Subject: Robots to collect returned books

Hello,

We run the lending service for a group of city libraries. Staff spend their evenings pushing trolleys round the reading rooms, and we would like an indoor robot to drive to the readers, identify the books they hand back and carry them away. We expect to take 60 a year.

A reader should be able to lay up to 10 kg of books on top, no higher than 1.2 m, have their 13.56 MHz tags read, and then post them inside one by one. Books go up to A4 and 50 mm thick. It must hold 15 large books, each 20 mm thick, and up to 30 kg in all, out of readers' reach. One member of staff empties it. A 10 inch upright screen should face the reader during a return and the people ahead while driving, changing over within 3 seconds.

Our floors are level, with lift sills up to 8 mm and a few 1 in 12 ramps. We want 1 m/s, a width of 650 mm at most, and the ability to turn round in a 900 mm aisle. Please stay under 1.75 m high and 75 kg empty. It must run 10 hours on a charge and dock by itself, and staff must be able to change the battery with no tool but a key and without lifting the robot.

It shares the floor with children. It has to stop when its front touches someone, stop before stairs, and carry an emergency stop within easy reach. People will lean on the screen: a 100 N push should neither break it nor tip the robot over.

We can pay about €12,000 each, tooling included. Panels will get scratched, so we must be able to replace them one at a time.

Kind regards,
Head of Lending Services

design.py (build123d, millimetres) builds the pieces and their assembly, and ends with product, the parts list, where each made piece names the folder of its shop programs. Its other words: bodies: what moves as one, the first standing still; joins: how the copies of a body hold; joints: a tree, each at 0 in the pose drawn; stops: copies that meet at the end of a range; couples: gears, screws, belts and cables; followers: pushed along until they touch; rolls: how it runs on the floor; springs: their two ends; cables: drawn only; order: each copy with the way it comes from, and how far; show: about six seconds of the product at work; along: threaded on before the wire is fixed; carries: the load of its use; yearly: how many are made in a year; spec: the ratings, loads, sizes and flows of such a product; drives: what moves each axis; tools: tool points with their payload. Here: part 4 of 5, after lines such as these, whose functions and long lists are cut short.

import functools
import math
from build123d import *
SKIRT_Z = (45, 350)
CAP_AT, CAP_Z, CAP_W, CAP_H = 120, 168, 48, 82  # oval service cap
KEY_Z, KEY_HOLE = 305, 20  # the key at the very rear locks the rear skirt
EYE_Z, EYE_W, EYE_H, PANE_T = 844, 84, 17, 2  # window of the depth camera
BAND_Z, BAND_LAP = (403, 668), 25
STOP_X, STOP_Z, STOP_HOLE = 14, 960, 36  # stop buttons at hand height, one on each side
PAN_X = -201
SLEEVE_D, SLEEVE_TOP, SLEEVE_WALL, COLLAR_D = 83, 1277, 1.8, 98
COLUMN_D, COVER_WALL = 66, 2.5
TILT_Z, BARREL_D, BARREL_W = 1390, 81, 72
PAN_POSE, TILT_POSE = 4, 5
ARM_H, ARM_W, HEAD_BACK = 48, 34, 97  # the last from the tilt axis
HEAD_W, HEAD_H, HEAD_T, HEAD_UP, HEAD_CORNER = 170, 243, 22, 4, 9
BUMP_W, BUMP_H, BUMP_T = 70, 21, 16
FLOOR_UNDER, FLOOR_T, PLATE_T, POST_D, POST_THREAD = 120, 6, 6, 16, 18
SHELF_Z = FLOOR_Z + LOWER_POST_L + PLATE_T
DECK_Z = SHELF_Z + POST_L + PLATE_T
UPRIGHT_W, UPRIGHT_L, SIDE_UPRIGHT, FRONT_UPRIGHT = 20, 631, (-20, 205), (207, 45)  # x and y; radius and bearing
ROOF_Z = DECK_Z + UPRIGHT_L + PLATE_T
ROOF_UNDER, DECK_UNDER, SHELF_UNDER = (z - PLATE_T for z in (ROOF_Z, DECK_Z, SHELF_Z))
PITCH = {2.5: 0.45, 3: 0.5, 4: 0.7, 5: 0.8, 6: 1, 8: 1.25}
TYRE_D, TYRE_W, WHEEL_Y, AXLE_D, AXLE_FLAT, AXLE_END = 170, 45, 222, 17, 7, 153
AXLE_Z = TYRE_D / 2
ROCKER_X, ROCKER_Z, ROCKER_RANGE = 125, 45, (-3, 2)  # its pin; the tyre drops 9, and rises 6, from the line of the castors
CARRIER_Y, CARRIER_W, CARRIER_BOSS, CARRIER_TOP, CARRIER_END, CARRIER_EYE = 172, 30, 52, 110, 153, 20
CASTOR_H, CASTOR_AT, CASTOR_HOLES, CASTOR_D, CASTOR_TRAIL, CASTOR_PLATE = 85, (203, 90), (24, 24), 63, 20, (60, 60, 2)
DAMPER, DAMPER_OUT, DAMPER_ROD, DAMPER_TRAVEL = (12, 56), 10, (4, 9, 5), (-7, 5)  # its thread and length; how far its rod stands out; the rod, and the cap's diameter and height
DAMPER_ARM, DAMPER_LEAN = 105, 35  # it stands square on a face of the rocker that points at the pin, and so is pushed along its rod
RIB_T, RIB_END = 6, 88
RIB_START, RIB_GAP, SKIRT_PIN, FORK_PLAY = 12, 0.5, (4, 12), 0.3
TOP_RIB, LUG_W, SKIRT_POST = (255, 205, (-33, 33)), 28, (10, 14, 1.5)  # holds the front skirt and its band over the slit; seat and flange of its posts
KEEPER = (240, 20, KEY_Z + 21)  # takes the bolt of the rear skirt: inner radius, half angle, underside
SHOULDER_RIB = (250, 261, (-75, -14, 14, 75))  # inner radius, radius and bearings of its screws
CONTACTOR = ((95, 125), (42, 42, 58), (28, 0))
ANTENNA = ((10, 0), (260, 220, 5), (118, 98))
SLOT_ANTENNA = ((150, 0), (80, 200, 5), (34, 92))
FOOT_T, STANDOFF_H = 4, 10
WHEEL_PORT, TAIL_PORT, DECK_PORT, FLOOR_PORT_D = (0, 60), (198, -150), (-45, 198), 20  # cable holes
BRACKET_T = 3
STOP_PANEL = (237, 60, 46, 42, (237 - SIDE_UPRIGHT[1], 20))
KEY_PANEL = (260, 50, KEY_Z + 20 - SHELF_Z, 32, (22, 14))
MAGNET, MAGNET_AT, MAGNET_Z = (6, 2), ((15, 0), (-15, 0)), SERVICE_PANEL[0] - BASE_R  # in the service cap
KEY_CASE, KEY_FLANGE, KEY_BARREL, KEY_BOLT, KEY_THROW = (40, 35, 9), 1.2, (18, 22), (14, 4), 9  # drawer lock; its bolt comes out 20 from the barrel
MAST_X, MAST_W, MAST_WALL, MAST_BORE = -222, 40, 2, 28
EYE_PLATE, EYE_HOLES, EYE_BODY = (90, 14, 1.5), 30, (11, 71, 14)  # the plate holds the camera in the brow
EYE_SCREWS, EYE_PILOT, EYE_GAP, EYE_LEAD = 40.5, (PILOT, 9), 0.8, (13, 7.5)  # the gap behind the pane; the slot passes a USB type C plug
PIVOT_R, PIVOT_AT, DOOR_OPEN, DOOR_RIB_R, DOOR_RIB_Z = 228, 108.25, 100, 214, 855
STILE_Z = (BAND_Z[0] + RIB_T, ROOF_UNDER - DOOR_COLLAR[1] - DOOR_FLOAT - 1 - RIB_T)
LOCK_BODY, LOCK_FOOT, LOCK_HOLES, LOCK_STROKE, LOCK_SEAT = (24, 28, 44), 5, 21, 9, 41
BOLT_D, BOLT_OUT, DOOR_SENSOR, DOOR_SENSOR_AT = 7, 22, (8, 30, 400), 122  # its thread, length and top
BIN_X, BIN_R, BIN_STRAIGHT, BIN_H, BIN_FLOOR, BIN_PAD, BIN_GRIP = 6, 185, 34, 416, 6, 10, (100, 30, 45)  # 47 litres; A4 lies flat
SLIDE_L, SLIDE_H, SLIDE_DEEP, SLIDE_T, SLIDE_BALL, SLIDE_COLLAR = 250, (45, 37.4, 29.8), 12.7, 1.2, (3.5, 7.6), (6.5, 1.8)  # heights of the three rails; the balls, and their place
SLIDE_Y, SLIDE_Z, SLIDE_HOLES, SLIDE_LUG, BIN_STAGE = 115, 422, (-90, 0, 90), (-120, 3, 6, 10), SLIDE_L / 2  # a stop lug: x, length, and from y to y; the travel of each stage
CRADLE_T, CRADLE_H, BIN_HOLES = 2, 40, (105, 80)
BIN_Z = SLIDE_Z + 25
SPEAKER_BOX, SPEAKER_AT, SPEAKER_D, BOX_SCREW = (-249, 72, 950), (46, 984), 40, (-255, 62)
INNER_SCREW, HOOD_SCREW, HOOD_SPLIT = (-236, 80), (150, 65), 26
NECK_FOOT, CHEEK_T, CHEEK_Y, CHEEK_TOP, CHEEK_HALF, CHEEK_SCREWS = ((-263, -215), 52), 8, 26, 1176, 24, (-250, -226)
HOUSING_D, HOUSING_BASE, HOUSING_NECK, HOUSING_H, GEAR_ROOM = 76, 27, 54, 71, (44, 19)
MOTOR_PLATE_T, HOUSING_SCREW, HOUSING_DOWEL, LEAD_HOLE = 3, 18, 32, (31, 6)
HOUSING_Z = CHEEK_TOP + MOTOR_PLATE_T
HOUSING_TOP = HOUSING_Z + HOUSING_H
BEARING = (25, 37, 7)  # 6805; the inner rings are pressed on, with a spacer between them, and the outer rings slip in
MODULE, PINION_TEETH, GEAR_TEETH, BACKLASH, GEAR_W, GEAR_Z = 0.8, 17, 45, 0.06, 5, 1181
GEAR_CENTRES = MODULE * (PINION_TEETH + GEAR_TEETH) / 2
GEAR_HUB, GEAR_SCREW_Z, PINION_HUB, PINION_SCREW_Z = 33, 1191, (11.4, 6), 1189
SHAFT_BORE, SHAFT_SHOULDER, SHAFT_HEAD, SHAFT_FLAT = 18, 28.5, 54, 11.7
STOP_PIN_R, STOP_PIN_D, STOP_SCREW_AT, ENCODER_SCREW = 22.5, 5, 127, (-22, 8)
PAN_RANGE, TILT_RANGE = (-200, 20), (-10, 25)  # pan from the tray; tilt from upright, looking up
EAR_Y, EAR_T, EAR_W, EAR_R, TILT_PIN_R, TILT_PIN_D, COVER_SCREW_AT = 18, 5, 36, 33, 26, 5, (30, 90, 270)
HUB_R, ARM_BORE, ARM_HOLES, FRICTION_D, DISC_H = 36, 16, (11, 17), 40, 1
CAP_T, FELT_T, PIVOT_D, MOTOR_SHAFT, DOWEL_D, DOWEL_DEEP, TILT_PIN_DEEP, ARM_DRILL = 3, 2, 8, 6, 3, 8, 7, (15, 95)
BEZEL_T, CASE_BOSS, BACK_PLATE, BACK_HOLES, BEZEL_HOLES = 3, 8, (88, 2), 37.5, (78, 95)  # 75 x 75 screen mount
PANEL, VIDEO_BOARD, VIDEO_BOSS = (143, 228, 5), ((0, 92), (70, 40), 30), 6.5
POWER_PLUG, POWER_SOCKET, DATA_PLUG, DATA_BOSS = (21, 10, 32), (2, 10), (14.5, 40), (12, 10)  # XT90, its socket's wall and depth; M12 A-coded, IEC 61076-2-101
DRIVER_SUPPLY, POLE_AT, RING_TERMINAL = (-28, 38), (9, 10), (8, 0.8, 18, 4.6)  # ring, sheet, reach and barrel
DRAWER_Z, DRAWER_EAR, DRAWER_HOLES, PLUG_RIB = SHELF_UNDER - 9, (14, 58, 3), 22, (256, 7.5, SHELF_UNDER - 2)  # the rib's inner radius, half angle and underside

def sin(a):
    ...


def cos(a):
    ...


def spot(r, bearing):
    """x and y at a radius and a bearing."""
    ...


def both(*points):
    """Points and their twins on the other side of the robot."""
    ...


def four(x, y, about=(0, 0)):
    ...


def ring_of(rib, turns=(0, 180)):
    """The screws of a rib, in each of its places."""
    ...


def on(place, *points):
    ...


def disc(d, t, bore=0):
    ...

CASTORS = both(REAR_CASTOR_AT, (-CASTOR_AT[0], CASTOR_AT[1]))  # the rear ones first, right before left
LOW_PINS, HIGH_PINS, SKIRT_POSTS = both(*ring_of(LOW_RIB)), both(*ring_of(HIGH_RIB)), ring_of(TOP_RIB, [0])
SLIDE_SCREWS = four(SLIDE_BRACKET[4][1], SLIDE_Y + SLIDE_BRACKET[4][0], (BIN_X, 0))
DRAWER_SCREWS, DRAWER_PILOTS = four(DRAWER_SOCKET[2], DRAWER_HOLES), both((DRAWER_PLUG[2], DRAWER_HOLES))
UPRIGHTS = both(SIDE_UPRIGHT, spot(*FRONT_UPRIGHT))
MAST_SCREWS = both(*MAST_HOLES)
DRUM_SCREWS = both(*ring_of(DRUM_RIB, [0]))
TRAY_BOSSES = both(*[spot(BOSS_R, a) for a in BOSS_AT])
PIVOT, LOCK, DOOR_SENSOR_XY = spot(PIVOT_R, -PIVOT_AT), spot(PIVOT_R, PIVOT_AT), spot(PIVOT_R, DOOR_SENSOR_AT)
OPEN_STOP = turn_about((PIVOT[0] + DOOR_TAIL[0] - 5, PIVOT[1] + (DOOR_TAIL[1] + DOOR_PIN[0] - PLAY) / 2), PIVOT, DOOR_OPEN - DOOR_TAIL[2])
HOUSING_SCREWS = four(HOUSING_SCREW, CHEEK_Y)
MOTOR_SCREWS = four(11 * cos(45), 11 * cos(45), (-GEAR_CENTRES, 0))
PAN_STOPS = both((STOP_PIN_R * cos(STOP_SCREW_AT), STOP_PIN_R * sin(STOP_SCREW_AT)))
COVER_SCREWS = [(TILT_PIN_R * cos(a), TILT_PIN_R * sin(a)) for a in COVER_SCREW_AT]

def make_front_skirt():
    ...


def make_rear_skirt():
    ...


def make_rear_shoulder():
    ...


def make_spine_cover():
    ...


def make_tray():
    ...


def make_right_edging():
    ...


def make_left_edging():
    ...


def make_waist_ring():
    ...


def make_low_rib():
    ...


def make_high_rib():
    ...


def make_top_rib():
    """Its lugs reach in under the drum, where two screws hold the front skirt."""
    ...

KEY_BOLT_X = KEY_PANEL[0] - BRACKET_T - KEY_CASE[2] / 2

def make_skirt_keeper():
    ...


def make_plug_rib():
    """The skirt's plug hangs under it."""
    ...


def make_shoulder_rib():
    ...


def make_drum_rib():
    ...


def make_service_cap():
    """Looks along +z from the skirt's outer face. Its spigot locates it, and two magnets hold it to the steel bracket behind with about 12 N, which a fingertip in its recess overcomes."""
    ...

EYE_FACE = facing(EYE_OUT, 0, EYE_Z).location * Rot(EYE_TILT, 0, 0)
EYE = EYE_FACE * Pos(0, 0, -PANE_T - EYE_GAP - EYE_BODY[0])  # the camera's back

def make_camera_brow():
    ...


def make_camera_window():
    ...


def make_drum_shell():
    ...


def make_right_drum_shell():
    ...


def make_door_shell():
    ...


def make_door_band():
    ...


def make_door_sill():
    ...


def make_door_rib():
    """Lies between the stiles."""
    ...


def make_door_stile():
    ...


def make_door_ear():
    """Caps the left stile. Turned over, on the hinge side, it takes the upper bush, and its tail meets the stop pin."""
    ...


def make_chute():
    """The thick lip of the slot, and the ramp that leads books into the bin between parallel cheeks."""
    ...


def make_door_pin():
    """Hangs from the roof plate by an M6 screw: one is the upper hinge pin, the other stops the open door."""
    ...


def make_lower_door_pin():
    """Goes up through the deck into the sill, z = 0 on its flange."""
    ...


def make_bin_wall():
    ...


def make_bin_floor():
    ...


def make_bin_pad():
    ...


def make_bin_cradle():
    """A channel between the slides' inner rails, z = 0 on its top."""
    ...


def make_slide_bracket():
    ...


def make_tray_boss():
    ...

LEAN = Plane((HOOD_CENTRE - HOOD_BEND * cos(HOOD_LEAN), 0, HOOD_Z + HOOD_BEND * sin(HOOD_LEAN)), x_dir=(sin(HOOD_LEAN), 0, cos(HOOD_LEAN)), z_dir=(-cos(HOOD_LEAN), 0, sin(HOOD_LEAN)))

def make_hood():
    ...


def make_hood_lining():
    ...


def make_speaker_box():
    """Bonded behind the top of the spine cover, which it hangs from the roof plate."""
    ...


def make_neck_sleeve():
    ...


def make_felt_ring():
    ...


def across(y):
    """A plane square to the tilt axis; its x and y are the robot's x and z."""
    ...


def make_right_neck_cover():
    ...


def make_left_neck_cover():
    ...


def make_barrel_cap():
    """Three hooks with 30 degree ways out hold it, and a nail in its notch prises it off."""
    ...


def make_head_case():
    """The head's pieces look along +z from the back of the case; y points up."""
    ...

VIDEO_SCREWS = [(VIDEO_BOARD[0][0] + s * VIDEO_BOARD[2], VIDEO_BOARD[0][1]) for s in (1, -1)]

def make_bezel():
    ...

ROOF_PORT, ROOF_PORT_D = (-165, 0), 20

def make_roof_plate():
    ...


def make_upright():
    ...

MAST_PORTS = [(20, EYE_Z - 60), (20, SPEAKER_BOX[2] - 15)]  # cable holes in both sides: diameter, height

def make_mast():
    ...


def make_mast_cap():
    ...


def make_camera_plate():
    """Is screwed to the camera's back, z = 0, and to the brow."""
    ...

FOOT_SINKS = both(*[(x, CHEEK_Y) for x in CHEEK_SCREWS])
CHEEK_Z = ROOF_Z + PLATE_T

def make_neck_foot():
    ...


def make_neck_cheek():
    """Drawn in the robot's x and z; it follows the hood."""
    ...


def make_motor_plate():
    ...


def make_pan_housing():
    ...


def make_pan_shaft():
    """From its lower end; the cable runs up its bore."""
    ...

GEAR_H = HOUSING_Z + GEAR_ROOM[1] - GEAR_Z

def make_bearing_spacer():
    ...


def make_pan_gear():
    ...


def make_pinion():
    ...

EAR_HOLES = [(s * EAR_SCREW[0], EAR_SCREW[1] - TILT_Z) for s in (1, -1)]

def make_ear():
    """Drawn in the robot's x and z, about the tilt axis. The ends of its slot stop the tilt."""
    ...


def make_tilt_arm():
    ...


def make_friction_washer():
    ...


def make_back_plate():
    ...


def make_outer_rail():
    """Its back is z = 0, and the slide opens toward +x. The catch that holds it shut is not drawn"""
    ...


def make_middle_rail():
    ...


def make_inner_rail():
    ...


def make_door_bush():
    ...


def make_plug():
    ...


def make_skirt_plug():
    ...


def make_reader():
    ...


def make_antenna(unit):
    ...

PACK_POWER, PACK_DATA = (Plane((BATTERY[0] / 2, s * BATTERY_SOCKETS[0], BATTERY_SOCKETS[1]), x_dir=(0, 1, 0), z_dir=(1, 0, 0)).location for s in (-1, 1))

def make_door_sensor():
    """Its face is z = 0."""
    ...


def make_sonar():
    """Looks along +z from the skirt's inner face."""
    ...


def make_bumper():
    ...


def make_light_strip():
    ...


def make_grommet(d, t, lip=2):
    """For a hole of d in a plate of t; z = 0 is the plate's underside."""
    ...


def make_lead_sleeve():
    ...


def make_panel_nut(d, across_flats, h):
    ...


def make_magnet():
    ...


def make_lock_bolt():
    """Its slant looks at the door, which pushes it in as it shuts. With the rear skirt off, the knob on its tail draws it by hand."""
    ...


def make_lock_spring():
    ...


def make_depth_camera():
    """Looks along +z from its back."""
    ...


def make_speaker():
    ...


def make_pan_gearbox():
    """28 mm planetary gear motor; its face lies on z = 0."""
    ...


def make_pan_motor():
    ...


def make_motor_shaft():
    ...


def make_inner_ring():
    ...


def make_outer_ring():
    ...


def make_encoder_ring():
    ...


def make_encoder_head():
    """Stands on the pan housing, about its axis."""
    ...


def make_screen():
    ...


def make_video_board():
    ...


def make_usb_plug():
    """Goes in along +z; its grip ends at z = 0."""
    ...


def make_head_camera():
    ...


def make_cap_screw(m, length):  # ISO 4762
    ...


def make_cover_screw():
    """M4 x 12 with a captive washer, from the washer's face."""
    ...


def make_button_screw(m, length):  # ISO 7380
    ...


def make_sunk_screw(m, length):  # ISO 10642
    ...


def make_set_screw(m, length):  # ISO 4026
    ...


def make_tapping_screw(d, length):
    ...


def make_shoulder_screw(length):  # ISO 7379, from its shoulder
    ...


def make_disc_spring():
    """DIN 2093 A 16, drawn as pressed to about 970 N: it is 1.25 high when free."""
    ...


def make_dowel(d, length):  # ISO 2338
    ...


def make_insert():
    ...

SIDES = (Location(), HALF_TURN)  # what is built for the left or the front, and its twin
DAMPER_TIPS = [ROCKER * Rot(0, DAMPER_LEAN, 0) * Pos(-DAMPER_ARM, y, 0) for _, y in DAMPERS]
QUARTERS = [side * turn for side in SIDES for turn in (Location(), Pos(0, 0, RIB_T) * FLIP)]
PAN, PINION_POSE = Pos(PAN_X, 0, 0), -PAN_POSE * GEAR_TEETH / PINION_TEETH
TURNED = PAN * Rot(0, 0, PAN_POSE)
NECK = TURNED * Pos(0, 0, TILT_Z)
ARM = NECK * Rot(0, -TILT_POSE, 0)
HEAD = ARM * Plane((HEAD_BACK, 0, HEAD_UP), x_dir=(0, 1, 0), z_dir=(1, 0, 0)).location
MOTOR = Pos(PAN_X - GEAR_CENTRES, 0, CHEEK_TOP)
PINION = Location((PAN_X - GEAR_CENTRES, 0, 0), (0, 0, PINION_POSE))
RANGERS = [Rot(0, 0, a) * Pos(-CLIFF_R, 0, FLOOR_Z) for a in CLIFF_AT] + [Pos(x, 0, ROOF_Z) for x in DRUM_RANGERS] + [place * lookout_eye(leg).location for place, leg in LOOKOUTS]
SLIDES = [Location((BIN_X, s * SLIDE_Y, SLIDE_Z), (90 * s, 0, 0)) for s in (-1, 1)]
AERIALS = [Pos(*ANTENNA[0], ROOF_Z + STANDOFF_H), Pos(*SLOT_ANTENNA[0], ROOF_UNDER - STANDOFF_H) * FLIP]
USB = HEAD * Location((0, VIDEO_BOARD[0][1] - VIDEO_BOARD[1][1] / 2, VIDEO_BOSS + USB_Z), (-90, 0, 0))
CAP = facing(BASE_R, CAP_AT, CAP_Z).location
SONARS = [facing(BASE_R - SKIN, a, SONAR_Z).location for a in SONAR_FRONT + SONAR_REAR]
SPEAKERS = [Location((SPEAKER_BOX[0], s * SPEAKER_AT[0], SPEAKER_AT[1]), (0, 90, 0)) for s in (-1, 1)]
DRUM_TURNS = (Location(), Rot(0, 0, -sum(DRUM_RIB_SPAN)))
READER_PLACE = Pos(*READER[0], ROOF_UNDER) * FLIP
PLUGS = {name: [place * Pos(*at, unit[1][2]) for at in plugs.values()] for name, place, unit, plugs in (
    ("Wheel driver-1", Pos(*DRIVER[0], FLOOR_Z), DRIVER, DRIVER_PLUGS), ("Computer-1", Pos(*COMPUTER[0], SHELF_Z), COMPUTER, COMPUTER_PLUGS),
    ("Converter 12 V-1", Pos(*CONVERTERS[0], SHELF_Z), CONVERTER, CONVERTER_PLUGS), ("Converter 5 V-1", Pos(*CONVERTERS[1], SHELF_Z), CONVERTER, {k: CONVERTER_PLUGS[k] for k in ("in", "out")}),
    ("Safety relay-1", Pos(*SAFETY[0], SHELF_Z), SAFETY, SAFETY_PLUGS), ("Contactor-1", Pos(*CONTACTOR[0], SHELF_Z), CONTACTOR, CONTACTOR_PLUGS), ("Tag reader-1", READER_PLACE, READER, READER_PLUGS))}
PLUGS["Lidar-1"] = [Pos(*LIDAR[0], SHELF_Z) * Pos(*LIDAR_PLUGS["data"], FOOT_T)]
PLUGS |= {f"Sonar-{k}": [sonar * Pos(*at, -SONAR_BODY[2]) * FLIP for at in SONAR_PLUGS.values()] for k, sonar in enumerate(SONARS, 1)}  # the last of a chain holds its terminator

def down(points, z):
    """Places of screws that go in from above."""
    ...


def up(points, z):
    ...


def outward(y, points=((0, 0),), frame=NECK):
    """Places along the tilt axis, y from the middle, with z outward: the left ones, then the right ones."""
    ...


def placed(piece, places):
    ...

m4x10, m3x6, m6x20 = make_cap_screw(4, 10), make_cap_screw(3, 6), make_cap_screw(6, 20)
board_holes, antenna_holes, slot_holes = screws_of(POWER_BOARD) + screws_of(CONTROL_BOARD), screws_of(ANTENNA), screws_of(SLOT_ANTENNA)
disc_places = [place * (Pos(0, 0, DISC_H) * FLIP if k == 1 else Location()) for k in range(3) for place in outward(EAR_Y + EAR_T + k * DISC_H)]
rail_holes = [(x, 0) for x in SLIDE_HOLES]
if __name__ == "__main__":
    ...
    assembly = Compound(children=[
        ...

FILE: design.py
        Pos(*LOCK, DECK_UNDER) * make_lock_bolt(),  # Lock bolt-1
        Pos(*LOCK, DECK_UNDER - LOCK_SEAT) * make_lock_spring(),  # Lock spring-1
        Pos(*DOOR_SENSOR_XY, DOOR_SENSOR[2]) * make_door_sensor(),  # Door sensor-1
        Pos(*DOOR_SENSOR_XY, DECK_UNDER) * make_panel_nut(DOOR_SENSOR[0], 13, 4),  # Sensor nut-1
        *placed(make_upright(), down(UPRIGHTS[:2], DECK_Z) + [p * Rot(0, 0, FRONT_UPRIGHT[1]) for p in down(UPRIGHTS[2:], DECK_Z)]),  # Upright
        *placed(m6x20, up(UPRIGHTS, DECK_UNDER) + down(UPRIGHTS, ROOF_Z) + down(MAST_SCREWS, CHEEK_Z)),  # Frame screw
        Pos(MAST_X, 0, DECK_Z + PLATE_T) * make_mast(),  # Mast-1
        *placed(make_mast_cap(), [Pos(MAST_X, 0, z) for z in (DECK_Z, ROOF_UNDER - PLATE_T)]),  # Mast cap
        *placed(make_grommet(MAST_PORTS[0][0], MAST_WALL), [p for _, z in MAST_PORTS for p in outward(MAST_W / 2 - MAST_WALL, frame=Pos(MAST_X, 0, z))]),  # Mast grommet
        *placed(make_grommet(MAST_BORE, PLATE_T), up([(MAST_X, 0)], DECK_Z + PLATE_T) + down([(MAST_X, 0)], ROOF_UNDER - PLATE_T)),  # Trunk grommet
        *placed(make_cap_screw(6, 12), up(MAST_SCREWS, DECK_UNDER)),  # Mast screw
        EYE * make_camera_plate(),  # Camera plate-1
        EYE * make_depth_camera(),  # Depth camera-1
        *placed(m3x6, [EYE * p for p in up([(s * EYE_HOLES, 0) for s in (1, -1)], -EYE_PLATE[2])]),  # Camera screw
        *placed(make_tapping_screw(2.9, 9.5), [EYE * p for p in up([(s * EYE_SCREWS, 0) for s in (1, -1)], -EYE_PLATE[2])]),  # Brow screw
        Pos(0, 0, ROOF_UNDER) * make_roof_plate(),  # Roof plate-1
        *placed(make_grommet(ROOF_PORT_D, PLATE_T), down([DECK_PORT], DECK_UNDER) + down([ROOF_PORT], ROOF_UNDER) + down(both(DECK_PORT)[1:], DECK_UNDER)),  # Drum grommet
        READER_PLACE * make_reader(),  # Tag reader-1
        AERIALS[0] * make_antenna(ANTENNA),  # Tray antenna-1
        AERIALS[1] * make_antenna(SLOT_ANTENNA),  # Slot antenna-1
        *placed(make_cap_screw(3, 10), down(antenna_holes, ROOF_Z + STANDOFF_H + ANTENNA[1][2]) + up(slot_holes, ROOF_UNDER - STANDOFF_H - SLOT_ANTENNA[1][2])),  # Antenna screw
        make_drum_shell(),  # Drum shell-1
        make_right_drum_shell(),  # Right drum shell-1
        *placed(make_drum_rib(), [turn * Pos(0, 0, z) for turn in DRUM_TURNS for z in (DECK_Z, ROOF_UNDER - RIB_T)]),  # Drum rib
        *placed(make_cover_screw(), down(DRUM_SCREWS, DECK_Z + RIB_T) + up(DRUM_SCREWS, ROOF_UNDER - RIB_T) + up(ring_of(SHOULDER_RIB), DECK_UNDER - RIB_T) + down(both(BOX_SCREW), ROOF_Z)),  # Cover screw
        *placed(make_slide_bracket(), [Location((BIN_X, s * SLIDE_Y, DECK_Z), (0, 0, -90 * s)) for s in (-1, 1)]),  # Slide bracket
        *placed(make_cap_screw(4, 8), down(SLIDE_SCREWS, DECK_Z + BRACKET_T)),  # Slide screw
        *placed(make_outer_rail(), SLIDES),  # Outer rail
        *placed(make_middle_rail(), SLIDES),  # Middle rail
        *placed(make_inner_rail(), SLIDES),  # Inner rail
        *placed(make_button_screw(4, 6), [side * p for side in SLIDES for p in up(rail_holes, -BRACKET_T)] + [side * p for side in SLIDES for p in down(rail_holes, SLIDE_DEEP + CRADLE_T)]),  # Rail screw
        Pos(BIN_X, 0, BIN_Z) * make_bin_cradle(),  # Bin cradle-1
        *placed(make_cover_screw(), down(four(*BIN_HOLES, (BIN_X, 0)), BIN_Z + BIN_FLOOR)),  # Bin screw
        Pos(BIN_X, 0, BIN_Z) * make_bin_wall(),  # Bin wall-1
        Pos(BIN_X, 0, BIN_Z) * make_bin_floor(),  # Bin floor-1
        Pos(BIN_X, 0, BIN_Z + BIN_FLOOR) * make_bin_pad(),  # Bin pad-1
        make_door_shell(),  # Door shell-1
        make_door_band(),  # Door band-1
        Pos(0, 0, BAND_Z[0]) * make_door_sill(),  # Door sill-1
        *placed(make_door_stile(), [Rot(0, 0, s * PIVOT_AT) * Pos(-PIVOT_R, 0, STILE_Z[0]) for s in (-1, 1)]),  # Door stile
        Pos(0, 0, DOOR_RIB_Z) * make_door_rib(),  # Door rib-1
        *placed(make_door_ear(), [Pos(0, 0, STILE_Z[1]) * turn for turn in QUARTERS[1::-1]]),  # Door ear
        make_chute(),  # Chute-1
        *placed(make_door_bush(), up([PIVOT], BAND_Z[0]) + down([PIVOT], STILE_Z[1] + RIB_T)),  # Door bush
        Pos(*PIVOT, DECK_UNDER) * make_lower_door_pin(),  # Lower door pin-1
        *placed(make_door_pin(), up([PIVOT, OPEN_STOP], ROOF_UNDER)),  # Door pin
        *placed(make_button_screw(6, 16), down([PIVOT, OPEN_STOP], ROOF_Z)),  # Door screw
        make_tray(),  # Tray-1
        *placed(make_tray_boss(), down(TRAY_BOSSES, ROOF_Z)),  # Tray boss
        *placed(make_tapping_screw(4.2, 19), up(TRAY_BOSSES, ROOF_UNDER)),  # Tray screw
        make_spine_cover(),  # Spine cover-1
        make_left_edging(),  # Left edging-1
        make_right_edging(),  # Right edging-1
        make_camera_brow(),  # Camera brow-1
        EYE_FACE * Pos(0, 0, -PANE_T) * make_camera_window(),  # Camera window-1
        make_speaker_box(),  # Speaker box-1
        *placed(make_insert(), down(both(BOX_SCREW), ROOF_UNDER)),  # Box insert
        *placed(make_speaker(), SPEAKERS),  # Speaker
        make_rear_shoulder(),  # Rear shoulder-1
        Pos(0, 0, DECK_Z) * make_waist_ring(),  # Waist ring-1
        *placed(make_shoulder_rib(), [side * Pos(0, 0, DECK_UNDER - RIB_T) for side in SIDES]),  # Shoulder rib
        make_front_skirt(),  # Front skirt-1
        make_rear_skirt(),  # Rear skirt-1
        *placed(make_low_rib(), [Pos(0, 0, FLOOR_UNDER - RIB_GAP - RIB_T) * turn for turn in QUARTERS]),  # Low rib
        *placed(make_high_rib(), [Pos(0, 0, SHELF_Z) * turn for turn in QUARTERS]),  # High rib
        Pos(0, 0, SKIRT_Z[1] - RIB_T) * make_top_rib(),  # Top rib-1
        *placed(make_insert(), down(SKIRT_POSTS, SKIRT_Z[1])),  # Rib insert
        *placed(make_cap_screw(4, 50), down(SKIRT_POSTS, DECK_Z + SKIRT_POST[2])),  # Skirt screw
        Pos(0, 0, KEEPER[2]) * make_skirt_keeper(),  # Skirt keeper-1
        *placed(make_plug_rib(), [side * Pos(0, 0, PLUG_RIB[2]) for side in SIDES[::-1]]),  # Plug rib
        *placed(make_skirt_plug(), SIDES[::-1]),  # Skirt plug
        *placed(make_tapping_screw(2.9, 9.5), [side * p for side in SIDES[::-1] for p in up(DRAWER_PILOTS, PLUG_RIB[2] - DRAWER_EAR[2])]),  # Plug screw
        *placed(make_sonar(), SONARS),  # Sonar
        *placed(make_light_strip(), SIDES),  # Light strip
        *placed(make_bumper(), SIDES),  # Bumper
        CAP * make_service_cap(),  # Service cap-1
        *placed(make_magnet(), [CAP * Pos(*at, MAGNET_Z) for at in MAGNET_AT]),  # Cap magnet
        make_hood_lining(),  # Hood lining-1
        make_hood(),  # Hood-1
        *placed(make_tapping_screw(2.9, 13), [LEAN.location * p for p in up(both(HOOD_SCREW), -HOOD_SPLIT - 3)]),  # Hood screw
        make_neck_sleeve(),  # Neck sleeve-1
        PAN * Pos(0, 0, SLEEVE_TOP) * make_felt_ring(),  # Felt ring-1
        Pos(0, 0, ROOF_Z) * make_neck_foot(),  # Neck foot-1
        *placed(make_neck_cheek(), [across(s * CHEEK_Y + CHEEK_T / 2).location for s in (-1, 1)]),  # Neck cheek
        *placed(make_sunk_screw(4, 16), up(FOOT_SINKS, ROOF_Z)),  # Cheek screw
        PAN * Pos(0, 0, CHEEK_TOP) * make_motor_plate(),  # Motor plate-1
        MOTOR * make_pan_gearbox(),  # Pan gearbox-1
        MOTOR * make_pan_motor(),  # Pan motor-1
        PINION * Pos(0, 0, CHEEK_TOP) * make_motor_shaft(),  # Motor shaft-1
        *placed(make_button_screw(3, 6), [PAN * p for p in down(MOTOR_SCREWS, HOUSING_Z)]),  # Motor screw
        PINION * Pos(0, 0, GEAR_Z) * make_pinion(),  # Pinion-1
        PINION * Location((5.5, 0, PINION_SCREW_Z), (0, 90, 0)) * make_set_screw(3, 3),  # Pinion screw-1
        PAN * Pos(0, 0, HOUSING_Z) * make_pan_housing(),  # Pan housing-1
        *placed(make_dowel(3, 10), [PAN * p for p in down(both((0, HOUSING_DOWEL)), CHEEK_TOP)]),  # Housing dowel
        PAN * Pos(LEAD_HOLE[0], 0, CHEEK_TOP) * make_lead_sleeve(),  # Lead sleeve-1
        PAN * Pos(0, 0, CHEEK_TOP) * make_grommet(SHAFT_BORE, MOTOR_PLATE_T, 1),  # Neck grommet-1
        *placed(make_cap_screw(4, 40), [PAN * p for p in down(HOUSING_SCREWS, HOUSING_Z + HOUSING_BASE)]),  # Housing screw
        *placed(make_inner_ring(), [PAN * Pos(0, 0, z) for z in (GEAR_Z + GEAR_H, HOUSING_TOP - BEARING[2])]),  # Pan inner ring
        *placed(make_outer_ring(), [PAN * Pos(0, 0, z) for z in (GEAR_Z + GEAR_H, HOUSING_TOP - BEARING[2])]),  # Pan outer ring
        PAN * Pos(0, 0, GEAR_Z + GEAR_H + BEARING[2]) * make_bearing_spacer(),  # Bearing spacer-1
        TURNED * Pos(0, 0, GEAR_Z) * make_pan_shaft(),  # Pan shaft-1
        TURNED * Pos(0, 0, GEAR_Z) * make_pan_gear(),  # Pan gear-1
        TURNED * Location((-SHAFT_FLAT - 4, 0, GEAR_SCREW_Z), (0, -90, 0)) * make_set_screw(4, 4),  # Gear screw-1
        TURNED * Pos(0, STOP_PIN_R, HOUSING_TOP + 1) * make_dowel(STOP_PIN_D, 30),  # Pan stop pin-1
        *placed(make_cap_screw(4, 8), [PAN * p for p in down(PAN_STOPS, HOUSING_TOP)]),  # Pan stop screw
        PAN * Pos(0, 0, HOUSING_TOP + 3) * make_encoder_ring(),  # Encoder ring-1
        PAN * Pos(0, 0, HOUSING_TOP) * make_encoder_head(),  # Encoder head-1
        *placed(make_cap_screw(2.5, 8), [PAN * p for p in down(both(ENCODER_SCREW), HOUSING_TOP + 3)]),  # Encoder screw
        *placed(make_ear(), [NECK * across(y).location for y in (-EAR_Y, EAR_Y + EAR_T)]),  # Tilt ear
        *placed(make_button_screw(4, 12), outward(EAR_Y + EAR_T, EAR_HOLES)),  # Ear screw
        ARM * make_tilt_arm(),  # Tilt arm-1
        ARM * Location((-TILT_PIN_R, TILT_PIN_DEEP - ARM_W / 2, 0), (90, 0, 0)) * make_dowel(TILT_PIN_D, 12),  # Tilt stop pin-1
        *placed(make_friction_washer(), outward(ARM_W / 2)),  # Friction washer
        *placed(disc(14, 1, PIVOT_D), outward(EAR_Y + EAR_T + 3 * DISC_H)),  # Tilt shim
        *placed(make_disc_spring(), disc_places),  # Disc spring
        *placed(make_shoulder_screw(10), outward(ARM_W / 2)),  # Tilt pivot
        NECK * make_left_neck_cover(),  # Left neck cover-1
        NECK * make_right_neck_cover(),  # Right neck cover-1
        *placed(make_button_screw(3, 8), outward(EAR_Y + EAR_T + 3, COVER_SCREWS)),  # Neck screw
        *placed(make_barrel_cap(), outward(BARREL_W / 2 - CAP_T)),  # Barrel cap
        HEAD * make_head_case(),  # Head case-1
        HEAD * Pos(0, -HEAD_UP, CASE_BOSS) * make_back_plate(),  # Back plate-1
        *placed(make_button_screw(4, 10), [HEAD * p for p in down(four(*ARM_HOLES, (0, -HEAD_UP)), CASE_BOSS + BACK_PLATE[1])]),  # Arm screw
        *placed(make_tapping_screw(2.9, 8), [HEAD * p for p in down(four(BACK_HOLES, BACK_HOLES, (0, -HEAD_UP)), CASE_BOSS + BACK_PLATE[1])]),  # Case screw
        HEAD * Pos(*VIDEO_BOARD[0], VIDEO_BOSS) * make_video_board(),  # Video board-1
        *placed(make_tapping_screw(2.9, 6.5), [HEAD * p for p in down(VIDEO_SCREWS, VIDEO_BOSS + BACK_PLATE[1])]),  # Video screw
        USB * make_usb_plug(),  # USB plug-1
        HEAD * Pos(0, (HEAD_H + BUMP_H) / 2, BUMP_T - COVER_WALL) * make_head_camera(),  # Head camera-1
        HEAD * make_bezel(),  # Bezel-1
        HEAD * Pos(0, 0, HEAD_T - BEZEL_T) * make_screen(),  # Screen-1
        *placed(make_tapping_screw(2.9, 9.5), [HEAD * p for p in up(four(*BEZEL_HOLES), CASE_BOSS - 2)]),  # Bezel screw
        *placed(make_plug(), [place for places in PLUGS.values() for place in places]),  # Plug
    ])


# ---------------------------------------------------------------- product
WHITE, BLACK = "white paint", "#242427 paint"
ALUMINIUM, STEEL = "aluminium 6061-T6", "mild steel S235"


def made(material, finish, *names, **more):
    return {name: {"folder": name.lower().replace(" ", "_"), "material": material, "finish": finish, **more} for name in names}


def bought(name, material, finish, grams, **more):
    return {"bought": name, "material": material, "finish": finish, "grams": grams, **more}


def thread(male, d, pitch, start, end, at=(0, 0)):
    return {"male": male, "d": d, "pitch": pitch, "from": [*at, start], "to": [*at, end]}


def each(piece, first, last=None):
    """Copies first to last of a piece, or so many from the first."""
    return [f"{piece}-{k}" for k in (range(first, last + 1) if last else range(1, first + 1))]


def joined(copies, to, how):
    return [[copy, to, how] for copy in copies]


def put(copies, way=None, travel=0, **more):
    step = {"put": [copies] if isinstance(copies, str) else copies, **more}
    return {**step, "from": [round(v, 4) for v in way], "travel": travel} if way else step


def group(name, *steps):
    return {"group": name, "steps": list(steps)}


def hinge(name, on, moves, at, axis, **more):
    return {"name": name, "type": "hinge", "on": on, "moves": moves, "at": list(at), "axis": list(axis), **more}


def slide(name, on, moves, at, axis, travel, **more):
    return {"name": name, "type": "slide", "on": on, "moves": moves, "at": list(at), "axis": list(axis), "range": travel, **more}

UP, DOWN, FRONT, REAR, LEFT, RIGHT = (0, 0, 1), (0, 0, -1), (-1, 0, 0), (1, 0, 0), (0, -1, 0), (0, 1, 0)
FACE, BEHIND, HEAD_LEFT, HEAD_RIGHT = (tuple(s * v) for v in (Plane(HEAD).z_dir, -Plane(HEAD).x_dir) for s in (1, -1))
CAP_OUT, CAP_IN, EYE_WAY, EYE_BACK = (*spot(1, CAP_AT), 0), (*spot(-1, CAP_AT), 0), tuple(Plane(EYE).z_dir), tuple(-Plane(EYE).z_dir)
DAMPER_WAY = (sin(DAMPER_LEAN), 0, cos(DAMPER_LEAN))
HUB_MOTOR = "hub motor 6.5 inch, 48 V, 200 W, 6 N m, with bearings, Hall sensors and 4096-count encoder"
CASTOR = "swivel castor with a 63 mm polyurethane wheel, 85 high, 20 trail, plate 60 x 60, for 60 kg"
HYDRAULIC = "hydraulic damper M12 x 1, 12 mm stroke, 12 kN s/m inward, self-extending with 8 N, with a lock nut"
SLIDE = "ball-bearing drawer slide 45 x 250, full extension, 45 kg a pair, with end stops, a hold-in catch and M4 collars"
GEAR_MOTOR = "planetary gear motor 28 mm, 12 V, 60 rpm, 0.6 N m"
STOP_BUTTON = "emergency stop button, 40 mm mushroom for a 22 mm hole, two NC contacts"
MAIN_SWITCH = "latching main switch 19 mm, 60 V DC 20 A"
CHARGE_SOCKET = "panel socket GX16, 2 pins, 7 A"
DOOR_LOCK = "solenoid bolt lock 12 V 0.6 A, slanted bolt, 9 mm stroke, spring return, with a bolt switch and a release knob"
KEY_LOCK = "drawer lock with a dead bolt of 9 mm throw, barrel 18 x 22, with its key"
PROXIMITY = "inductive proximity sensor M8 x 1, 12 V, 4 mm range, NPN open collector, normally open"
BUSH = "mild steel strip with sintered bronze and PTFE lining"
ENCODER = "absolute magnetic encoder, ring and reader, 5 V, 14 bit"

PIECES = {
    **made("ABS", WHITE, "Front skirt", "Rear skirt", inside="black plastic"),  # black sheet, painted outside
    **made("ABS", WHITE, "Rear shoulder", "Spine cover", "Drum shell", "Right drum shell", "Door shell"),
    **made("ABS", "#202023 plastic", "Left edging", "Right edging", "Waist ring", "Tray boss", "High rib", "Top rib", "Skirt keeper", "Plug rib"),
    **made("ABS", "#38383c plastic", "Tray"),
    **made("ABS", "white plastic", "Low rib", "Shoulder rib", "Drum rib"),
    **made("PC", "#0e0e10 plastic", "Door band"),
    **made("acrylic", "#101014 plastic", "Camera window"),
    **made("PA12", WHITE, "Hood", "Chute", "Service cap", "Camera brow"),
    **made("PA12", BLACK, "Hood lining", "Neck sleeve", "Left neck cover", "Right neck cover", "Barrel cap", "Head case", "Bezel"),
    **made("PA12", "black plastic", "Speaker box", "Charge block"),
    **made("PP", "#8d9399 plastic", "Bin wall", "Bin floor"),
    **made("foam", "dark grey foam", "Bin pad", "Battery pad", "Tunnel pad"),
    **made("felt", "black felt", "Felt ring"),
    **made("rubber NBR", "black rubber", "Buffer"),
    **made(STEEL, "zinc steel", "Floor plate", "Battery hatch", "Service bracket", "Key bracket", "Axle clamp", "Castor arm", "Motor plate", "Tilt ear", "Back plate"),
    **made(STEEL, "zinc steel", "Slide bracket", "Bin cradle", "Front lookout", "Rear lookout", "Camera plate"),
    **made(STEEL, "dark grey paint", "Mast", "Mast cap"),
    **made(STEEL, BLACK, "Door sill", "Door stile", "Door rib", "Door ear"),
    **made("steel DC01", "zinc steel", "Battery guard"),
    **made(STEEL, "yellow paint", "Stop bracket"),
    **made(ALUMINIUM, "black anodised aluminium", "Shelf plate", "Post", "Lower post"),
    **made(ALUMINIUM, BLACK, "Tilt arm"),
    **made(ALUMINIUM, "aluminium", "Wheel carrier", "Rocker hanger", "Castor block", "Damper block", "Neck foot", "Neck cheek", "Pan housing", "Pan shaft", "Bearing spacer", "Skirt post"),
    **made(ALUMINIUM, "aluminium", "Deck plate", "Roof plate"),
    **made("aluminium 6063-T6", "aluminium", "Upright"),
    **made("stainless steel 303", "stainless steel", "Rocker pin", "Door pin", "Lower door pin"),
    **made("steel C45", "steel", "Pinion"),
    **made("brass C360", "brass", "Pan gear"),
    **made("phosphor bronze", "bronze", "Friction washer"),
    **made("phosphor bronze", "nickel", "Charge strip"),
    **made("FR4", "green", "Power board", "Control board"),
    "Hub stator": bought(HUB_MOTOR, "steel and copper", "copper", 1400),
    "Hub rotor": bought(HUB_MOTOR, "aluminium and magnets", "dark grey paint", 1150),
    "Tyre": bought(HUB_MOTOR, "rubber", "black rubber", 550),
    "Hub inner ring": bought(HUB_MOTOR, "steel", "steel", 12),
    "Hub outer ring": bought(HUB_MOTOR, "steel", "steel", 28),
    "Castor plate": bought(CASTOR, "zinc steel", "zinc steel", 86),
    "Castor fork": bought(CASTOR, "zinc steel", "zinc steel", 115),
    "Castor wheel": bought(CASTOR, "rubber", "grey", 60),
    "Rear buffer": bought("rubber buffer 20 x 20 with one stud M6", "rubber NR", "black rubber", 12, threads=[thread(True, 6, PITCH[6], 0, FLOOR_T - 0.5)]),
    "Damper body": bought(HYDRAULIC, "steel", "blackened steel", 38, threads=[thread(True, DAMPER[0], 1, 0, DAMPER[1])]),
    "Damper rod": bought(HYDRAULIC, "hardened steel", "steel", 6),
    "Damper nut": bought(HYDRAULIC, "steel", "blackened steel", 2, threads=[thread(False, DAMPER[0], 1, -4, 0)]),
    "Outer rail": bought(SLIDE, "zinc steel", "zinc steel", 134, threads=[thread(False, 4, PITCH[4], 0, SLIDE_T + SLIDE_COLLAR[1], (x, 0)) for x in SLIDE_HOLES]),
    "Middle rail": bought(SLIDE, "zinc steel", "zinc steel", 126),
    "Inner rail": bought(SLIDE, "zinc steel", "zinc steel", 102, threads=[thread(False, 4, PITCH[4], SLIDE_DEEP, SLIDE_DEEP - SLIDE_T - SLIDE_COLLAR[1], (x, 0)) for x in SLIDE_HOLES]),
    "Rocker bush": bought("flanged composite bush 20 x 23 x 11.5, flange 30", BUSH, "tin-plated steel", 12),
    "Door bush": bought("flanged composite bush 10 x 12 x 7, flange 18", BUSH, "tin-plated steel", 2.9),
    "Battery": bought("lithium-ion battery pack 48 V 12 Ah, 25 A, with protection board and thermistor, an XT90 socket, and an RS485 gauge on an M12 socket", "cells in a sleeve", "#2a6fc0 plastic", 4400,
                      threads=[{"male": True, "d": DATA_BOSS[0], "pitch": 1, "from": list(PACK_DATA.position), "to": list(*on(PACK_DATA, (0, 0, DATA_BOSS[1])))}]),
    "Wheel driver": bought("two-channel servo driver for hub motors, 48 V, 15 A peak a channel, CAN, with a quick-stop input; phases shorted when it has no supply", "aluminium", "black anodised aluminium", 420),
    "Computer": bought("fanless computer 12 V 20 W, with wireless LAN, RS-232, powered USB hub and audio amplifier", "aluminium", "dark grey paint", 1100),
    "Converter 12 V": bought("DC converter 48 V to 12 V 8 A", "aluminium", "aluminium", 220),
    "Converter 5 V": bought("DC converter 48 V to 5 V 6 A", "aluminium", "aluminium", 200),
    "Safety relay": bought("configurable safety relay 12 V: two stop channels, two switch edge inputs with separate muting, contactor feedback, monitored reset, instant and delayed contacts", "PA6", "yellow plastic", 180),
    "Contactor": bought("contactor 60 V DC 40 A with a mirror contact, coil 12 V 2 W", "PA6", "black plastic", 190,
                        threads=[thread(False, 4, PITCH[4], CONTACTOR[1][2], CONTACTOR[1][2] - 9, at) for at in both(POLE_AT)]),
    "Lidar": bought("scanning lidar sensor 5 V 2 W, 20 m, USB", "PC", "black plastic", 190),
    "Sonar": bought("ultrasonic range sensor 5 V, RS485", "ABS", "white plastic", 25),
    "Range sensor": bought("time-of-flight range sensor 5 V, 2 m, 3 degree beam, 100 Hz, RS485", "ABS", "black plastic", 7),
    "Dock receiver": bought("infrared sensor for a dock beacon, 5 V, RS485", "ABS", "black plastic", 4),
    "Door sensor": bought(PROXIMITY, "brass", "nickel", 8, threads=[thread(True, DOOR_SENSOR[0], 1, -25, -0.5)]),
    "Sensor nut": bought(PROXIMITY, "brass", "nickel", 3, threads=[thread(False, DOOR_SENSOR[0], 1, -4, 0)]),
    "Depth camera": bought("slim depth camera 5 V 2 W, USB", "aluminium", "black paint", 25, threads=[thread(False, 3, 0.5, 0, 6, (s * EYE_HOLES, 0)) for s in (1, -1)]),
    "Head camera": bought("camera module 5 V, USB", "FR4", "black", 5),
    "Screen": bought("touch display 10.1 inch, 1200 x 1920, 5 V 4 W", "glass", "#232052 plastic", 290),
    "Video board": bought("display and touch controller board 5 V, USB-C", "FR4", "green", 18),
    "USB plug": bought("USB type C plug, moulded onto its lead", "PVC", "black plastic", 2),
    "Tag reader": bought("RFID reader 13.56 MHz for two antennas, 5 V 3 W, USB", "aluminium", "aluminium", 210),
    "Tray antenna": bought("RFID pad antenna 13.56 MHz, 260 x 220, with ferrite backing", "FR4 and ferrite", "green", 480),
    "Slot antenna": bought("RFID pad antenna 13.56 MHz, 200 x 80, with ferrite backing", "FR4 and ferrite", "green", 140),
    "Speaker": bought("loudspeaker 40 mm, 4 ohm, 5 W", "steel", "black", 40),
    "Bumper": bought("switch edge 27 x 14, rubber profile, self-adhesive", "rubber EPDM", "black rubber", 280),
    "Light strip": bought("LED strip 12 V 3 W, 10 x 2 under opal silicone, self-adhesive", "silicone", "#6a3cff plastic", 25),
    "Stop body": bought(STOP_BUTTON, "PA6", "black plastic", 14, threads=[thread(True, 22, 1.5, -13, -0.5)]),
    "Stop head": bought(STOP_BUTTON, "PA6", "red plastic", 14),
    "Stop nut": bought(STOP_BUTTON, "PA6", "grey plastic", 4, threads=[thread(False, 22, 1.5, -6, 0)]),
    "Stop contacts": bought(STOP_BUTTON, "PA6", "grey plastic", 28),
    "Main switch": bought(MAIN_SWITCH, "brass", "nickel", 32, threads=[thread(True, 19, 1, -16, -0.5)]),
    "Switch nut": bought(MAIN_SWITCH, "brass", "nickel", 3, threads=[thread(False, 19, 1, -3, 0)]),
    "Charge socket": bought(CHARGE_SOCKET, "zinc", "nickel", 12, threads=[thread(True, 16, 1, -11, -0.5)]),
    "Socket nut": bought(CHARGE_SOCKET, "brass", "nickel", 2, threads=[thread(False, 16, 1, -3, 0)]),
    "Cap magnet": bought("neodymium disc magnet 6 x 2, N42, nickel plated, 6 N", "neodymium", "nickel", 0.43),
    "Lock body": bought(DOOR_LOCK, "steel and copper", "zinc steel", 130),
    "Lock bolt": bought(DOOR_LOCK, "steel", "steel", 13),
    "Lock spring": bought(DOOR_LOCK, "stainless steel 304", "steel", 0.4),
    "Skirt lock": bought(KEY_LOCK, "zinc", "nickel", 55),
    "Skirt bolt": bought(KEY_LOCK, "zinc", "nickel", 9),
    "Skirt key": bought(KEY_LOCK, "brass", "nickel", 20),
    "Pan gearbox": bought(GEAR_MOTOR, "steel and zinc", "steel", 86, threads=[thread(False, 3, 0.5, 0, -5, (x + GEAR_CENTRES, y)) for x, y in MOTOR_SCREWS]),
    "Pan motor": bought(GEAR_MOTOR, "zinc steel", "zinc steel", 85),
    "Motor shaft": bought(GEAR_MOTOR, "steel C45", "steel", 5),
    "Encoder ring": bought(ENCODER, "steel", "black", 14),
    "Encoder head": bought(ENCODER, "PA6", "black plastic", 4),
    "Floor grommet": bought("rubber grommet 20 x 14 x 6", "rubber", "black rubber", 2.5),
    "Shelf grommet": bought("rubber grommet 36 x 30 x 6", "rubber", "black rubber", 6),
    "Mast grommet": bought("rubber grommet 20 x 14 x 2", "rubber", "black rubber", 2),
    "Trunk grommet": bought("rubber grommet 28 x 22 x 6", "rubber", "black rubber", 4),
    "Drum grommet": bought("rubber grommet 20 x 14 x 6", "rubber", "black rubber", 2.5),
    "Neck grommet": bought("rubber grommet 18 x 12 x 3", "rubber", "black rubber", 1),
    "Plug": bought("keyed, latching plug housing with crimp contacts, 15 A", "PA6", "white plastic", 0.8),
    "Power plug": bought("power plug XT90-S, keyed, anti-spark, 40 A", "PA6", "yellow plastic", 9),
    "Data plug": bought("circular plug M12 x 1, A-coded, 4 pins, moulded onto its lead", "PVC", "black plastic", 12, threads=[thread(False, DATA_BOSS[0], 1, 2 - DATA_BOSS[1], 0)]),
    "Ring terminal": bought("crimp ring terminal M4 for 2.5 mm2, 27 A", "copper", "tin", 1),
    "Hatch socket": bought("keyed socket on a flange, 6 ways, 9 A", "PA6", "black plastic", 6),
    "Hatch plug": bought("keyed, latching plug, 6 ways, 9 A", "PA6", "black plastic", 3),
    "Skirt socket": bought("blind-mate drawer socket, 8 ways, 3 A, floating", "PBT-GF30", "black plastic", 14),
    "Skirt plug": bought("blind-mate drawer plug, 8 ways, 3 A", "PBT-GF30", "black plastic", 14),
    **dict.fromkeys(("Cover screw", "Bin screw"), bought("socket cap screw M4 x 12 with a captive washer", "steel", "zinc steel", 2.3, threads=[thread(True, 4, PITCH[4], 0, -11.2)])),
    "Thumb screw": bought("knurled thumb screw M5 x 8, with collar, head 20 x 11.5", "steel", "zinc steel", 15.2, threads=[thread(True, 5, PITCH[5], 0, -8)]),
    "Slot nut": bought("slot nut M4 for a 6 slot", "steel", "zinc steel", 2, threads=[thread(False, 4, PITCH[4], -0.6, -4.8)]),
    "Lead sleeve": bought("nylon cable bush 6 x 4 x 30", "PA6", "white plastic", 0.5),
    "Standoff": bought("brass standoff M3 x 10 with a 6 mm stud", "brass", "brass", 2.2, threads=[thread(True, 3, 0.5, -0.75, -6), thread(False, 3, 0.5, STANDOFF_H, 4)]),
    "Tilt pivot": bought("shoulder screw ISO 7379 8 x 10", "alloy steel 12.9", "blackened steel", 11, threads=[thread(True, 6, 1, -2.6, -11)]),
    "Disc spring": bought("disc spring DIN 2093 A, 16 x 8.2 x 0.9, 1010 N", "spring steel 51CrV4", "dark grey steel", 1.05, flexible=True),
    "Tilt shim": bought("shim ring DIN 988, 8 x 14 x 1", "steel", "steel", 0.8),  # its thickness is picked to give the hinge about 5 N m
    "Pan stop pin": bought("hardened dowel pin 5 m6 x 30, steel, ISO 8734", "hardened steel, 60 HRC", "steel", 4.6),
    **{name: {"bought": size} for name, size in {
        "Castor bolt": "ISO4017 M6x12", "Chassis screw": "ISO7380 M8x20", "Clamp screw": "ISO4762 M5x20", "Post screw": "ISO4762 M6x20", "Frame screw": "ISO4762 M6x20",
        "Bracket screw": "ISO4762 M4x8", "Board screw": "ISO4762 M3x6", "Unit screw": "ISO4762 M4x10", "Deck screw": "ISO10642 M6x20", "Deck pin": "ISO2338 6x24",
        "Mast screw": "ISO4762 M6x12", "Camera screw": "ISO4762 M3x6", "Antenna screw": "ISO4762 M3x10", "Tray screw": "TAPPING 4.2x19",
        "Box insert": "INSERT M4x6", "Hood screw": "TAPPING 2.9x13", "Cheek screw": "ISO10642 M4x16", "Motor screw": "ISO7380 M3x6", "Pinion screw": "ISO4026 M3x3",
        "Housing dowel": "ISO2338 3x10", "Housing screw": "ISO4762 M4x40", "Pan inner ring": "BEARING 6805", "Pan outer ring": "BEARING 6805", "Gear screw": "ISO4026 M4x4",
        "Pan stop screw": "ISO4762 M4x8", "Encoder screw": "ISO4762 M2.5x8", "Ear screw": "ISO7380 M4x12", "Tilt stop pin": "ISO2338 5x12",
        "Guard screw": "ISO4762 M4x6", "Door screw": "ISO7380 M6x16", "Sensor screw": "ISO4762 M3x6", "Lock screw": "ISO4762 M3x6",
        "Hanger dowel": "ISO2338 5x16", "Lookout screw": "ISO10642 M4x10", "Socket screw": "ISO4762 M3x8", "Plug screw": "TAPPING 2.9x9.5", "Pole screw": "ISO7380 M4x8",
        "Slide screw": "ISO4762 M4x8", "Rail screw": "ISO7380 M4x6", "Brow screw": "TAPPING 2.9x9.5", "Damper screw": "ISO4762 M5x20",
        "Skirt pin": "ISO2338 4x12", "Skirt screw": "ISO4762 M4x50", "Rib insert": "INSERT M4x6", "Video screw": "TAPPING 2.9x6.5",
        "Neck screw": "ISO7380 M3x8", "Arm screw": "ISO7380 M4x10", "Case screw": "TAPPING 2.9x8", "Bezel screw": "TAPPING 2.9x9.5"}.items()},
}

PLUGGED = {f"Plug-{k}": unit for k, unit in enumerate([unit for unit, places in PLUGS.items() for _ in places], 1)}


def plugs_in(*units):
    return [copy for copy, unit in PLUGGED.items() if unit.rsplit("-", 1)[0] in units or unit in units]


SIDE_NAMES = {1: "left", 2: "right"}
BODIES = {"frame": []}
JOINTS, JOINS, WHEEL_STEPS, STOPS, FOLLOWERS = [], [], [], [], []
for k, side in SIDE_NAMES.items():
    s, castor = 2 * k - 3, 3 - k
    out, inward, dowels = (0, s, 0), (0, -s, 0), each("Hanger dowel", 4)[castor - 1::2]
    rings, bushes, screws = (2 * k - 1, 2 * k), [f"Rocker bush-{k}", f"Rocker bush-{k + 2}"], each("Chassis screw", 2 * k + 7, 2 * k + 8)
    motor = [f"Hub stator-{k}", *each("Hub inner ring", *rings)], [f"Hub rotor-{k}", f"Tyre-{k}", *each("Hub outer ring", *rings)]
    BODIES[f"{side} rocker"] = [f"Wheel carrier-{k}", f"Axle clamp-{k}", *each("Clamp screw", 4 * k - 3, 4 * k), *bushes, *motor[0],
                                f"Castor arm-{k}", *screws, f"Castor plate-{castor}", *each("Castor bolt", 4 * castor - 3, 4 * castor)]
    BODIES[f"{side} wheel"], BODIES[f"{side} damper rod"] = motor[1], [f"Damper rod-{k}"]
    JOINTS += [hinge(f"{side} suspension", "frame", f"{side} rocker", (ROCKER_X, s * CARRIER_Y, ROCKER_Z), RIGHT, range=list(ROCKER_RANGE), holds_by="load"),
               hinge(f"{side} wheel", f"{side} rocker", f"{side} wheel", (0, s * WHEEL_Y, AXLE_Z), LEFT),
               slide(f"{side} damper", "frame", f"{side} damper rod", DAMPER_TIPS[k - 1].position, DAMPER_WAY, list(DAMPER_TRAVEL))]
    FOLLOWERS.append({"joint": f"{side} damper", "between": [f"Damper rod-{k}", f"Wheel carrier-{k}"], "toward": -1})
    JOINS += joined(bushes, f"Wheel carrier-{k}", "press") + joined(dowels, f"Rocker hanger-{k}", "press")
    STOPS += [{"joint": f"{side} suspension", "at": at, "between": [f"{piece}-{k}", f"{buffer}-{castor}"]} for at, piece, buffer in zip(ROCKER_RANGE, ("Castor arm", "Wheel carrier"), ("Rear buffer", "Buffer"))]
    WHEEL_STEPS += [group(f"{side} drive", put(f"Wheel carrier-{k}"), put(bushes[0], out, 15), put(bushes[1], inward, 15), put(f"Rocker pin-{k}", out, 55), put(f"Rocker hanger-{k}", inward, 20),
                          put(f"Chassis screw-{k + 12}", inward, 25), put(dowels, UP, 15), put(f"Castor arm-{k}", UP, 10), put(screws, UP, 25), put(motor[0] + motor[1], out, 40),
                          put(f"Axle clamp-{k}", DOWN, 10), put(each("Clamp screw", 4 * k - 3, 4 * k), DOWN, 25))]
for k, ((x, y), carrier) in enumerate(zip(CASTORS, ("right rocker", "left rocker", "frame", "frame")), 1):
    BODIES[f"fork {k}"], BODIES[f"roller {k}"] = [f"Castor fork-{k}"], [f"Castor wheel-{k}"]
    JOINTS += [hinge(f"swivel {k}", carrier, f"fork {k}", (x, y, CASTOR_H), UP), hinge(f"roller {k}", f"fork {k}", f"roller {k}", (x + CASTOR_TRAIL, y, CASTOR_D / 2), LEFT)]
SPRINGS = [{"copy": "Lock spring-1", "from": ["frame", [*LOCK, DECK_UNDER - LOCK_SEAT]], "to": ["door bolt", [*LOCK, DECK_UNDER - 20]]}]
UNLOCKED, LOCKED = {"door lock": LOCK_STROKE}, {"door lock": 0}
OPENED, BIN_STAGES = {**UNLOCKED, "door": DOOR_OPEN}, ("left rail", "right rail", "bin")
BODIES |= {
    "door": ["Door shell-1", "Door band-1", "Door sill-1", "Door rib-1", "Chute-1", *each("Door stile", 2), *each("Door ear", 2), *each("Door bush", 2)],
    "door bolt": ["Lock bolt-1"],
    "left rail": ["Middle rail-1"],
    "right rail": ["Middle rail-2"],
    "bin": ["Bin cradle-1", "Bin wall-1", "Bin floor-1", "Bin pad-1", *each("Inner rail", 2), *each("Rail screw", 7, 12), *each("Bin screw", 4)],
    "skirt bolt": ["Skirt bolt-1"],
    "key": ["Skirt key-1"],
    "stop head": ["Stop head-1"],
    "left stop head": ["Stop head-2"],
    "pinion": ["Motor shaft-1", "Pinion-1", "Pinion screw-1"],
    "neck": ["Pan shaft-1", "Bearing spacer-1", "Pan gear-1", "Gear screw-1", "Pan stop pin-1", "Encoder ring-1", "Left neck cover-1", "Right neck cover-1", *each("Pan inner ring", 2), *each("Tilt ear", 2),
             *each("Ear screw", 4), *each("Neck screw", 6), *each("Barrel cap", 2)],
    "head": ["Tilt arm-1", "Tilt stop pin-1", "Head case-1", "Back plate-1", "Video board-1", "USB plug-1", "Head camera-1", "Bezel-1", "Screen-1", *each("Friction washer", 2), *each("Tilt shim", 2),
             *each("Disc spring", 6), *each("Tilt pivot", 2), *each("Arm screw", 4), *each("Case screw", 4), *each("Video screw", 2), *each("Bezel screw", 4)],
}
JOINTS += [
    hinge("pan", "frame", "neck", (PAN_X, 0, HOUSING_TOP), UP, range=[end - PAN_POSE for end in PAN_RANGE]),
    hinge("pan motor", "frame", "pinion", (PAN_X - GEAR_CENTRES, 0, GEAR_Z), UP),
    hinge("tilt", "neck", "head", (PAN_X, 0, TILT_Z), HEAD_RIGHT, range=[TILT_POSE - TILT_RANGE[1], TILT_POSE - TILT_RANGE[0]], holds_by=["Friction washer-1", "Tilt ear-1"]),
    hinge("door", "frame", "door", (*PIVOT, DECK_Z), UP, range=[0, DOOR_OPEN], after=UNLOCKED, holds_by="hand"),
    slide("left rail", "frame", "left rail", (BIN_X, -SLIDE_Y, SLIDE_Z), REAR, [0, BIN_STAGE], after=OPENED),
    slide("right rail", "frame", "right rail", (BIN_X, SLIDE_Y, SLIDE_Z), REAR, [0, BIN_STAGE], after={**OPENED, "left rail": BIN_STAGE}),
    slide("bin", "left rail", "bin", (BIN_X, -SLIDE_Y, SLIDE_Z), REAR, [0, BIN_STAGE], after=OPENED),
    slide("door lock", "frame", "door bolt", (*LOCK, DECK_UNDER), DOWN, [0, LOCK_STROKE]),
    slide("stop button", "frame", "stop head", (STOP_X, STOP_PANEL[0], STOP_Z), LEFT, [0, 5], holds_by="hand"),  # it latches inside, and is twisted to let go
    slide("left stop button", "frame", "left stop head", (STOP_X, -STOP_PANEL[0], STOP_Z), RIGHT, [0, 5], holds_by="hand"),
    slide("skirt lock", "frame", "skirt bolt", (KEY_BOLT_X, 0, KEY_Z), DOWN, [0, KEY_THROW], holds_by=["Skirt bolt-1", "Skirt lock-1"]),  # half a turn of the key draws it
    hinge("key", "frame", "key", (KEY_PANEL[0], 0, KEY_Z), REAR, range=[0, 180], holds_by="hand"),
]
STOPS += [{"joint": "door", "at": 0, "between": ["Door sill-1", "Deck pin-1"]}, {"joint": "door", "at": DOOR_OPEN, "between": ["Door ear-1", "Door pin-2"]},
          *[{"joint": joint, "at": at, "between": pair} for at in (0, BIN_STAGE)
            for joint, pair in zip(BIN_STAGES, (["Middle rail-1", "Outer rail-1"], ["Middle rail-2", "Outer rail-2"], ["Inner rail-1", "Middle rail-1"]))],
          *[{"joint": "tilt", "at": TILT_POSE - end, "between": ["Tilt stop pin-1", "Tilt ear-1"]} for end in TILT_RANGE]]
# ABS to ABS and PC is solvent cemented; printed pieces and bought strips are bonded with acrylic adhesive or its tape, and the door's skins to its frame with an elastic one.
# Mast and door frame are MIG welded, the frame in a jig; the bin, and the edging from inside, are hot-air welded.
# Machine screws are set with medium thread locker, and the outer rings of the pan bearings with retaining compound.
# The cover screws and skirt screws, which lie in ABS ribs, go in dry and are locked by a nylon patch: the liquid would crack the ribs.
JOINS += [
    *joined(each("Buffer", 2), "Floor plate-1", "glue"), *joined(each("Skirt pin", 8), "Floor plate-1", "press"), *joined(each("Skirt pin", 9, 16), "Shelf plate-1", "press"),
    ["Battery pad-1", "Battery hatch-1", "glue"], *joined([*each("Charge strip", 2), "Dock receiver-1"], "Charge block-1", "glue"),
    *joined(each("Tunnel pad", 4), "Battery guard-1", "glue"), ["Power plug-1", "Battery-1", "press"], ["Power plug-2", "Wheel driver-1", "press"], ["Hatch plug-1", "Hatch socket-1", "snap"],
    *joined(each("Floor grommet", 3), "Floor plate-1", "snap"), *joined(each("Shelf grommet", 3), "Shelf plate-1", "snap"), *joined(["Drum grommet-1", "Drum grommet-3"], "Deck plate-1", "snap"),
    *joined(each("Mast grommet", 4), "Mast-1", "snap"), ["Drum grommet-2", "Roof plate-1", "snap"], ["Lead sleeve-1", "Pan housing-1", "glue"], ["Neck grommet-1", "Motor plate-1", "snap"],
    *[[f"Trunk grommet-{k}", f"Mast cap-{k}", "snap"] for k in (1, 2)], *[[copy, unit, "snap"] for copy, unit in PLUGGED.items()], ["USB plug-1", "Video board-1", "press"],
    *joined(["Deck pin-1", *each("Skirt post", 2)], "Deck plate-1", "press"), *joined(each("Mast cap", 2), "Mast-1", "weld"),
    *joined(each("Drum rib", 2), "Drum shell-1", "glue"), *joined(each("Drum rib", 3, 4), "Right drum shell-1", "glue"),
    ["Bin floor-1", "Bin wall-1", "weld"], ["Bin pad-1", "Bin floor-1", "rests"],
    *[join for k in (1, 2) for join in joined(["Door sill-1", "Door rib-1", f"Door ear-{k}"], f"Door stile-{k}", "weld")],
    *joined(["Door band-1", "Door rib-1", "Chute-1", *each("Door ear", 2)], "Door shell-1", "glue"), ["Door sill-1", "Door band-1", "glue"],
    ["Door bush-1", "Door sill-1", "press"], ["Door bush-2", "Door ear-1", "press"], *joined(each("Tray boss", 6), "Tray-1", "glue"),
    *joined(["Left edging-1", "Right edging-1"], "Spine cover-1", "weld"), *joined(["Camera brow-1", "Speaker box-1", "Shoulder rib-1"], "Spine cover-1", "glue"), ["Camera window-1", "Camera brow-1", "glue"],
    *joined(each("Speaker", 2), "Speaker box-1", "glue"), *joined(each("Box insert", 2), "Speaker box-1", "press"),
    *joined(["Waist ring-1", "Shoulder rib-2"], "Rear shoulder-1", "glue"),
    *joined([*each("Low rib", 2), *each("High rib", 2), "Top rib-1", "Plug rib-1", "Light strip-1", "Bumper-1", *each("Sonar", 3)], "Front skirt-1", "glue"), *joined(each("Rib insert", 2), "Top rib-1", "press"),
    *joined([*each("Low rib", 3, 4), *each("High rib", 3, 4), "Skirt keeper-1", "Plug rib-2", "Light strip-2", "Bumper-2", *each("Sonar", 4, 5)], "Rear skirt-1", "glue"),
    *joined(each("Cap magnet", 2), "Service cap-1", "glue"), *joined(each("Cap magnet", 2), "Service bracket-1", "magnet"),
    *joined(each("High rib", 3, 4), "Shelf plate-1", "rests"),
    *joined(["Hood-1", "Felt ring-1"], "Neck sleeve-1", "glue"), *joined(each("Housing dowel", 2), "Motor plate-1", "press"),
    *joined(each("Pan outer ring", 2), "Pan housing-1", "glue"),
    *joined([*each("Pan inner ring", 2), "Pan stop pin-1"], "Pan shaft-1", "press"), ["Encoder ring-1", "Pan shaft-1", "glue"], ["Tilt stop pin-1", "Tilt arm-1", "press"],
    ["Barrel cap-1", "Left neck cover-1", "snap"], ["Barrel cap-2", "Right neck cover-1", "snap"], ["Head camera-1", "Head case-1", "glue"], ["Screen-1", "Bezel-1", "glue"],
]


def lookout_steps(k, bracket):
    """A range sensor goes onto its bracket before this is hung up."""
    back = tuple(Plane(RANGERS[k + 6]).z_dir)
    return group(f"lookout {k}", put(bracket), put(f"Range sensor-{k + 7}", back, 10), put(each("Sensor screw", 2 * k + 13, 2 * k + 14), back, 10)), put(f"@lookout {k}", DOWN, 10)
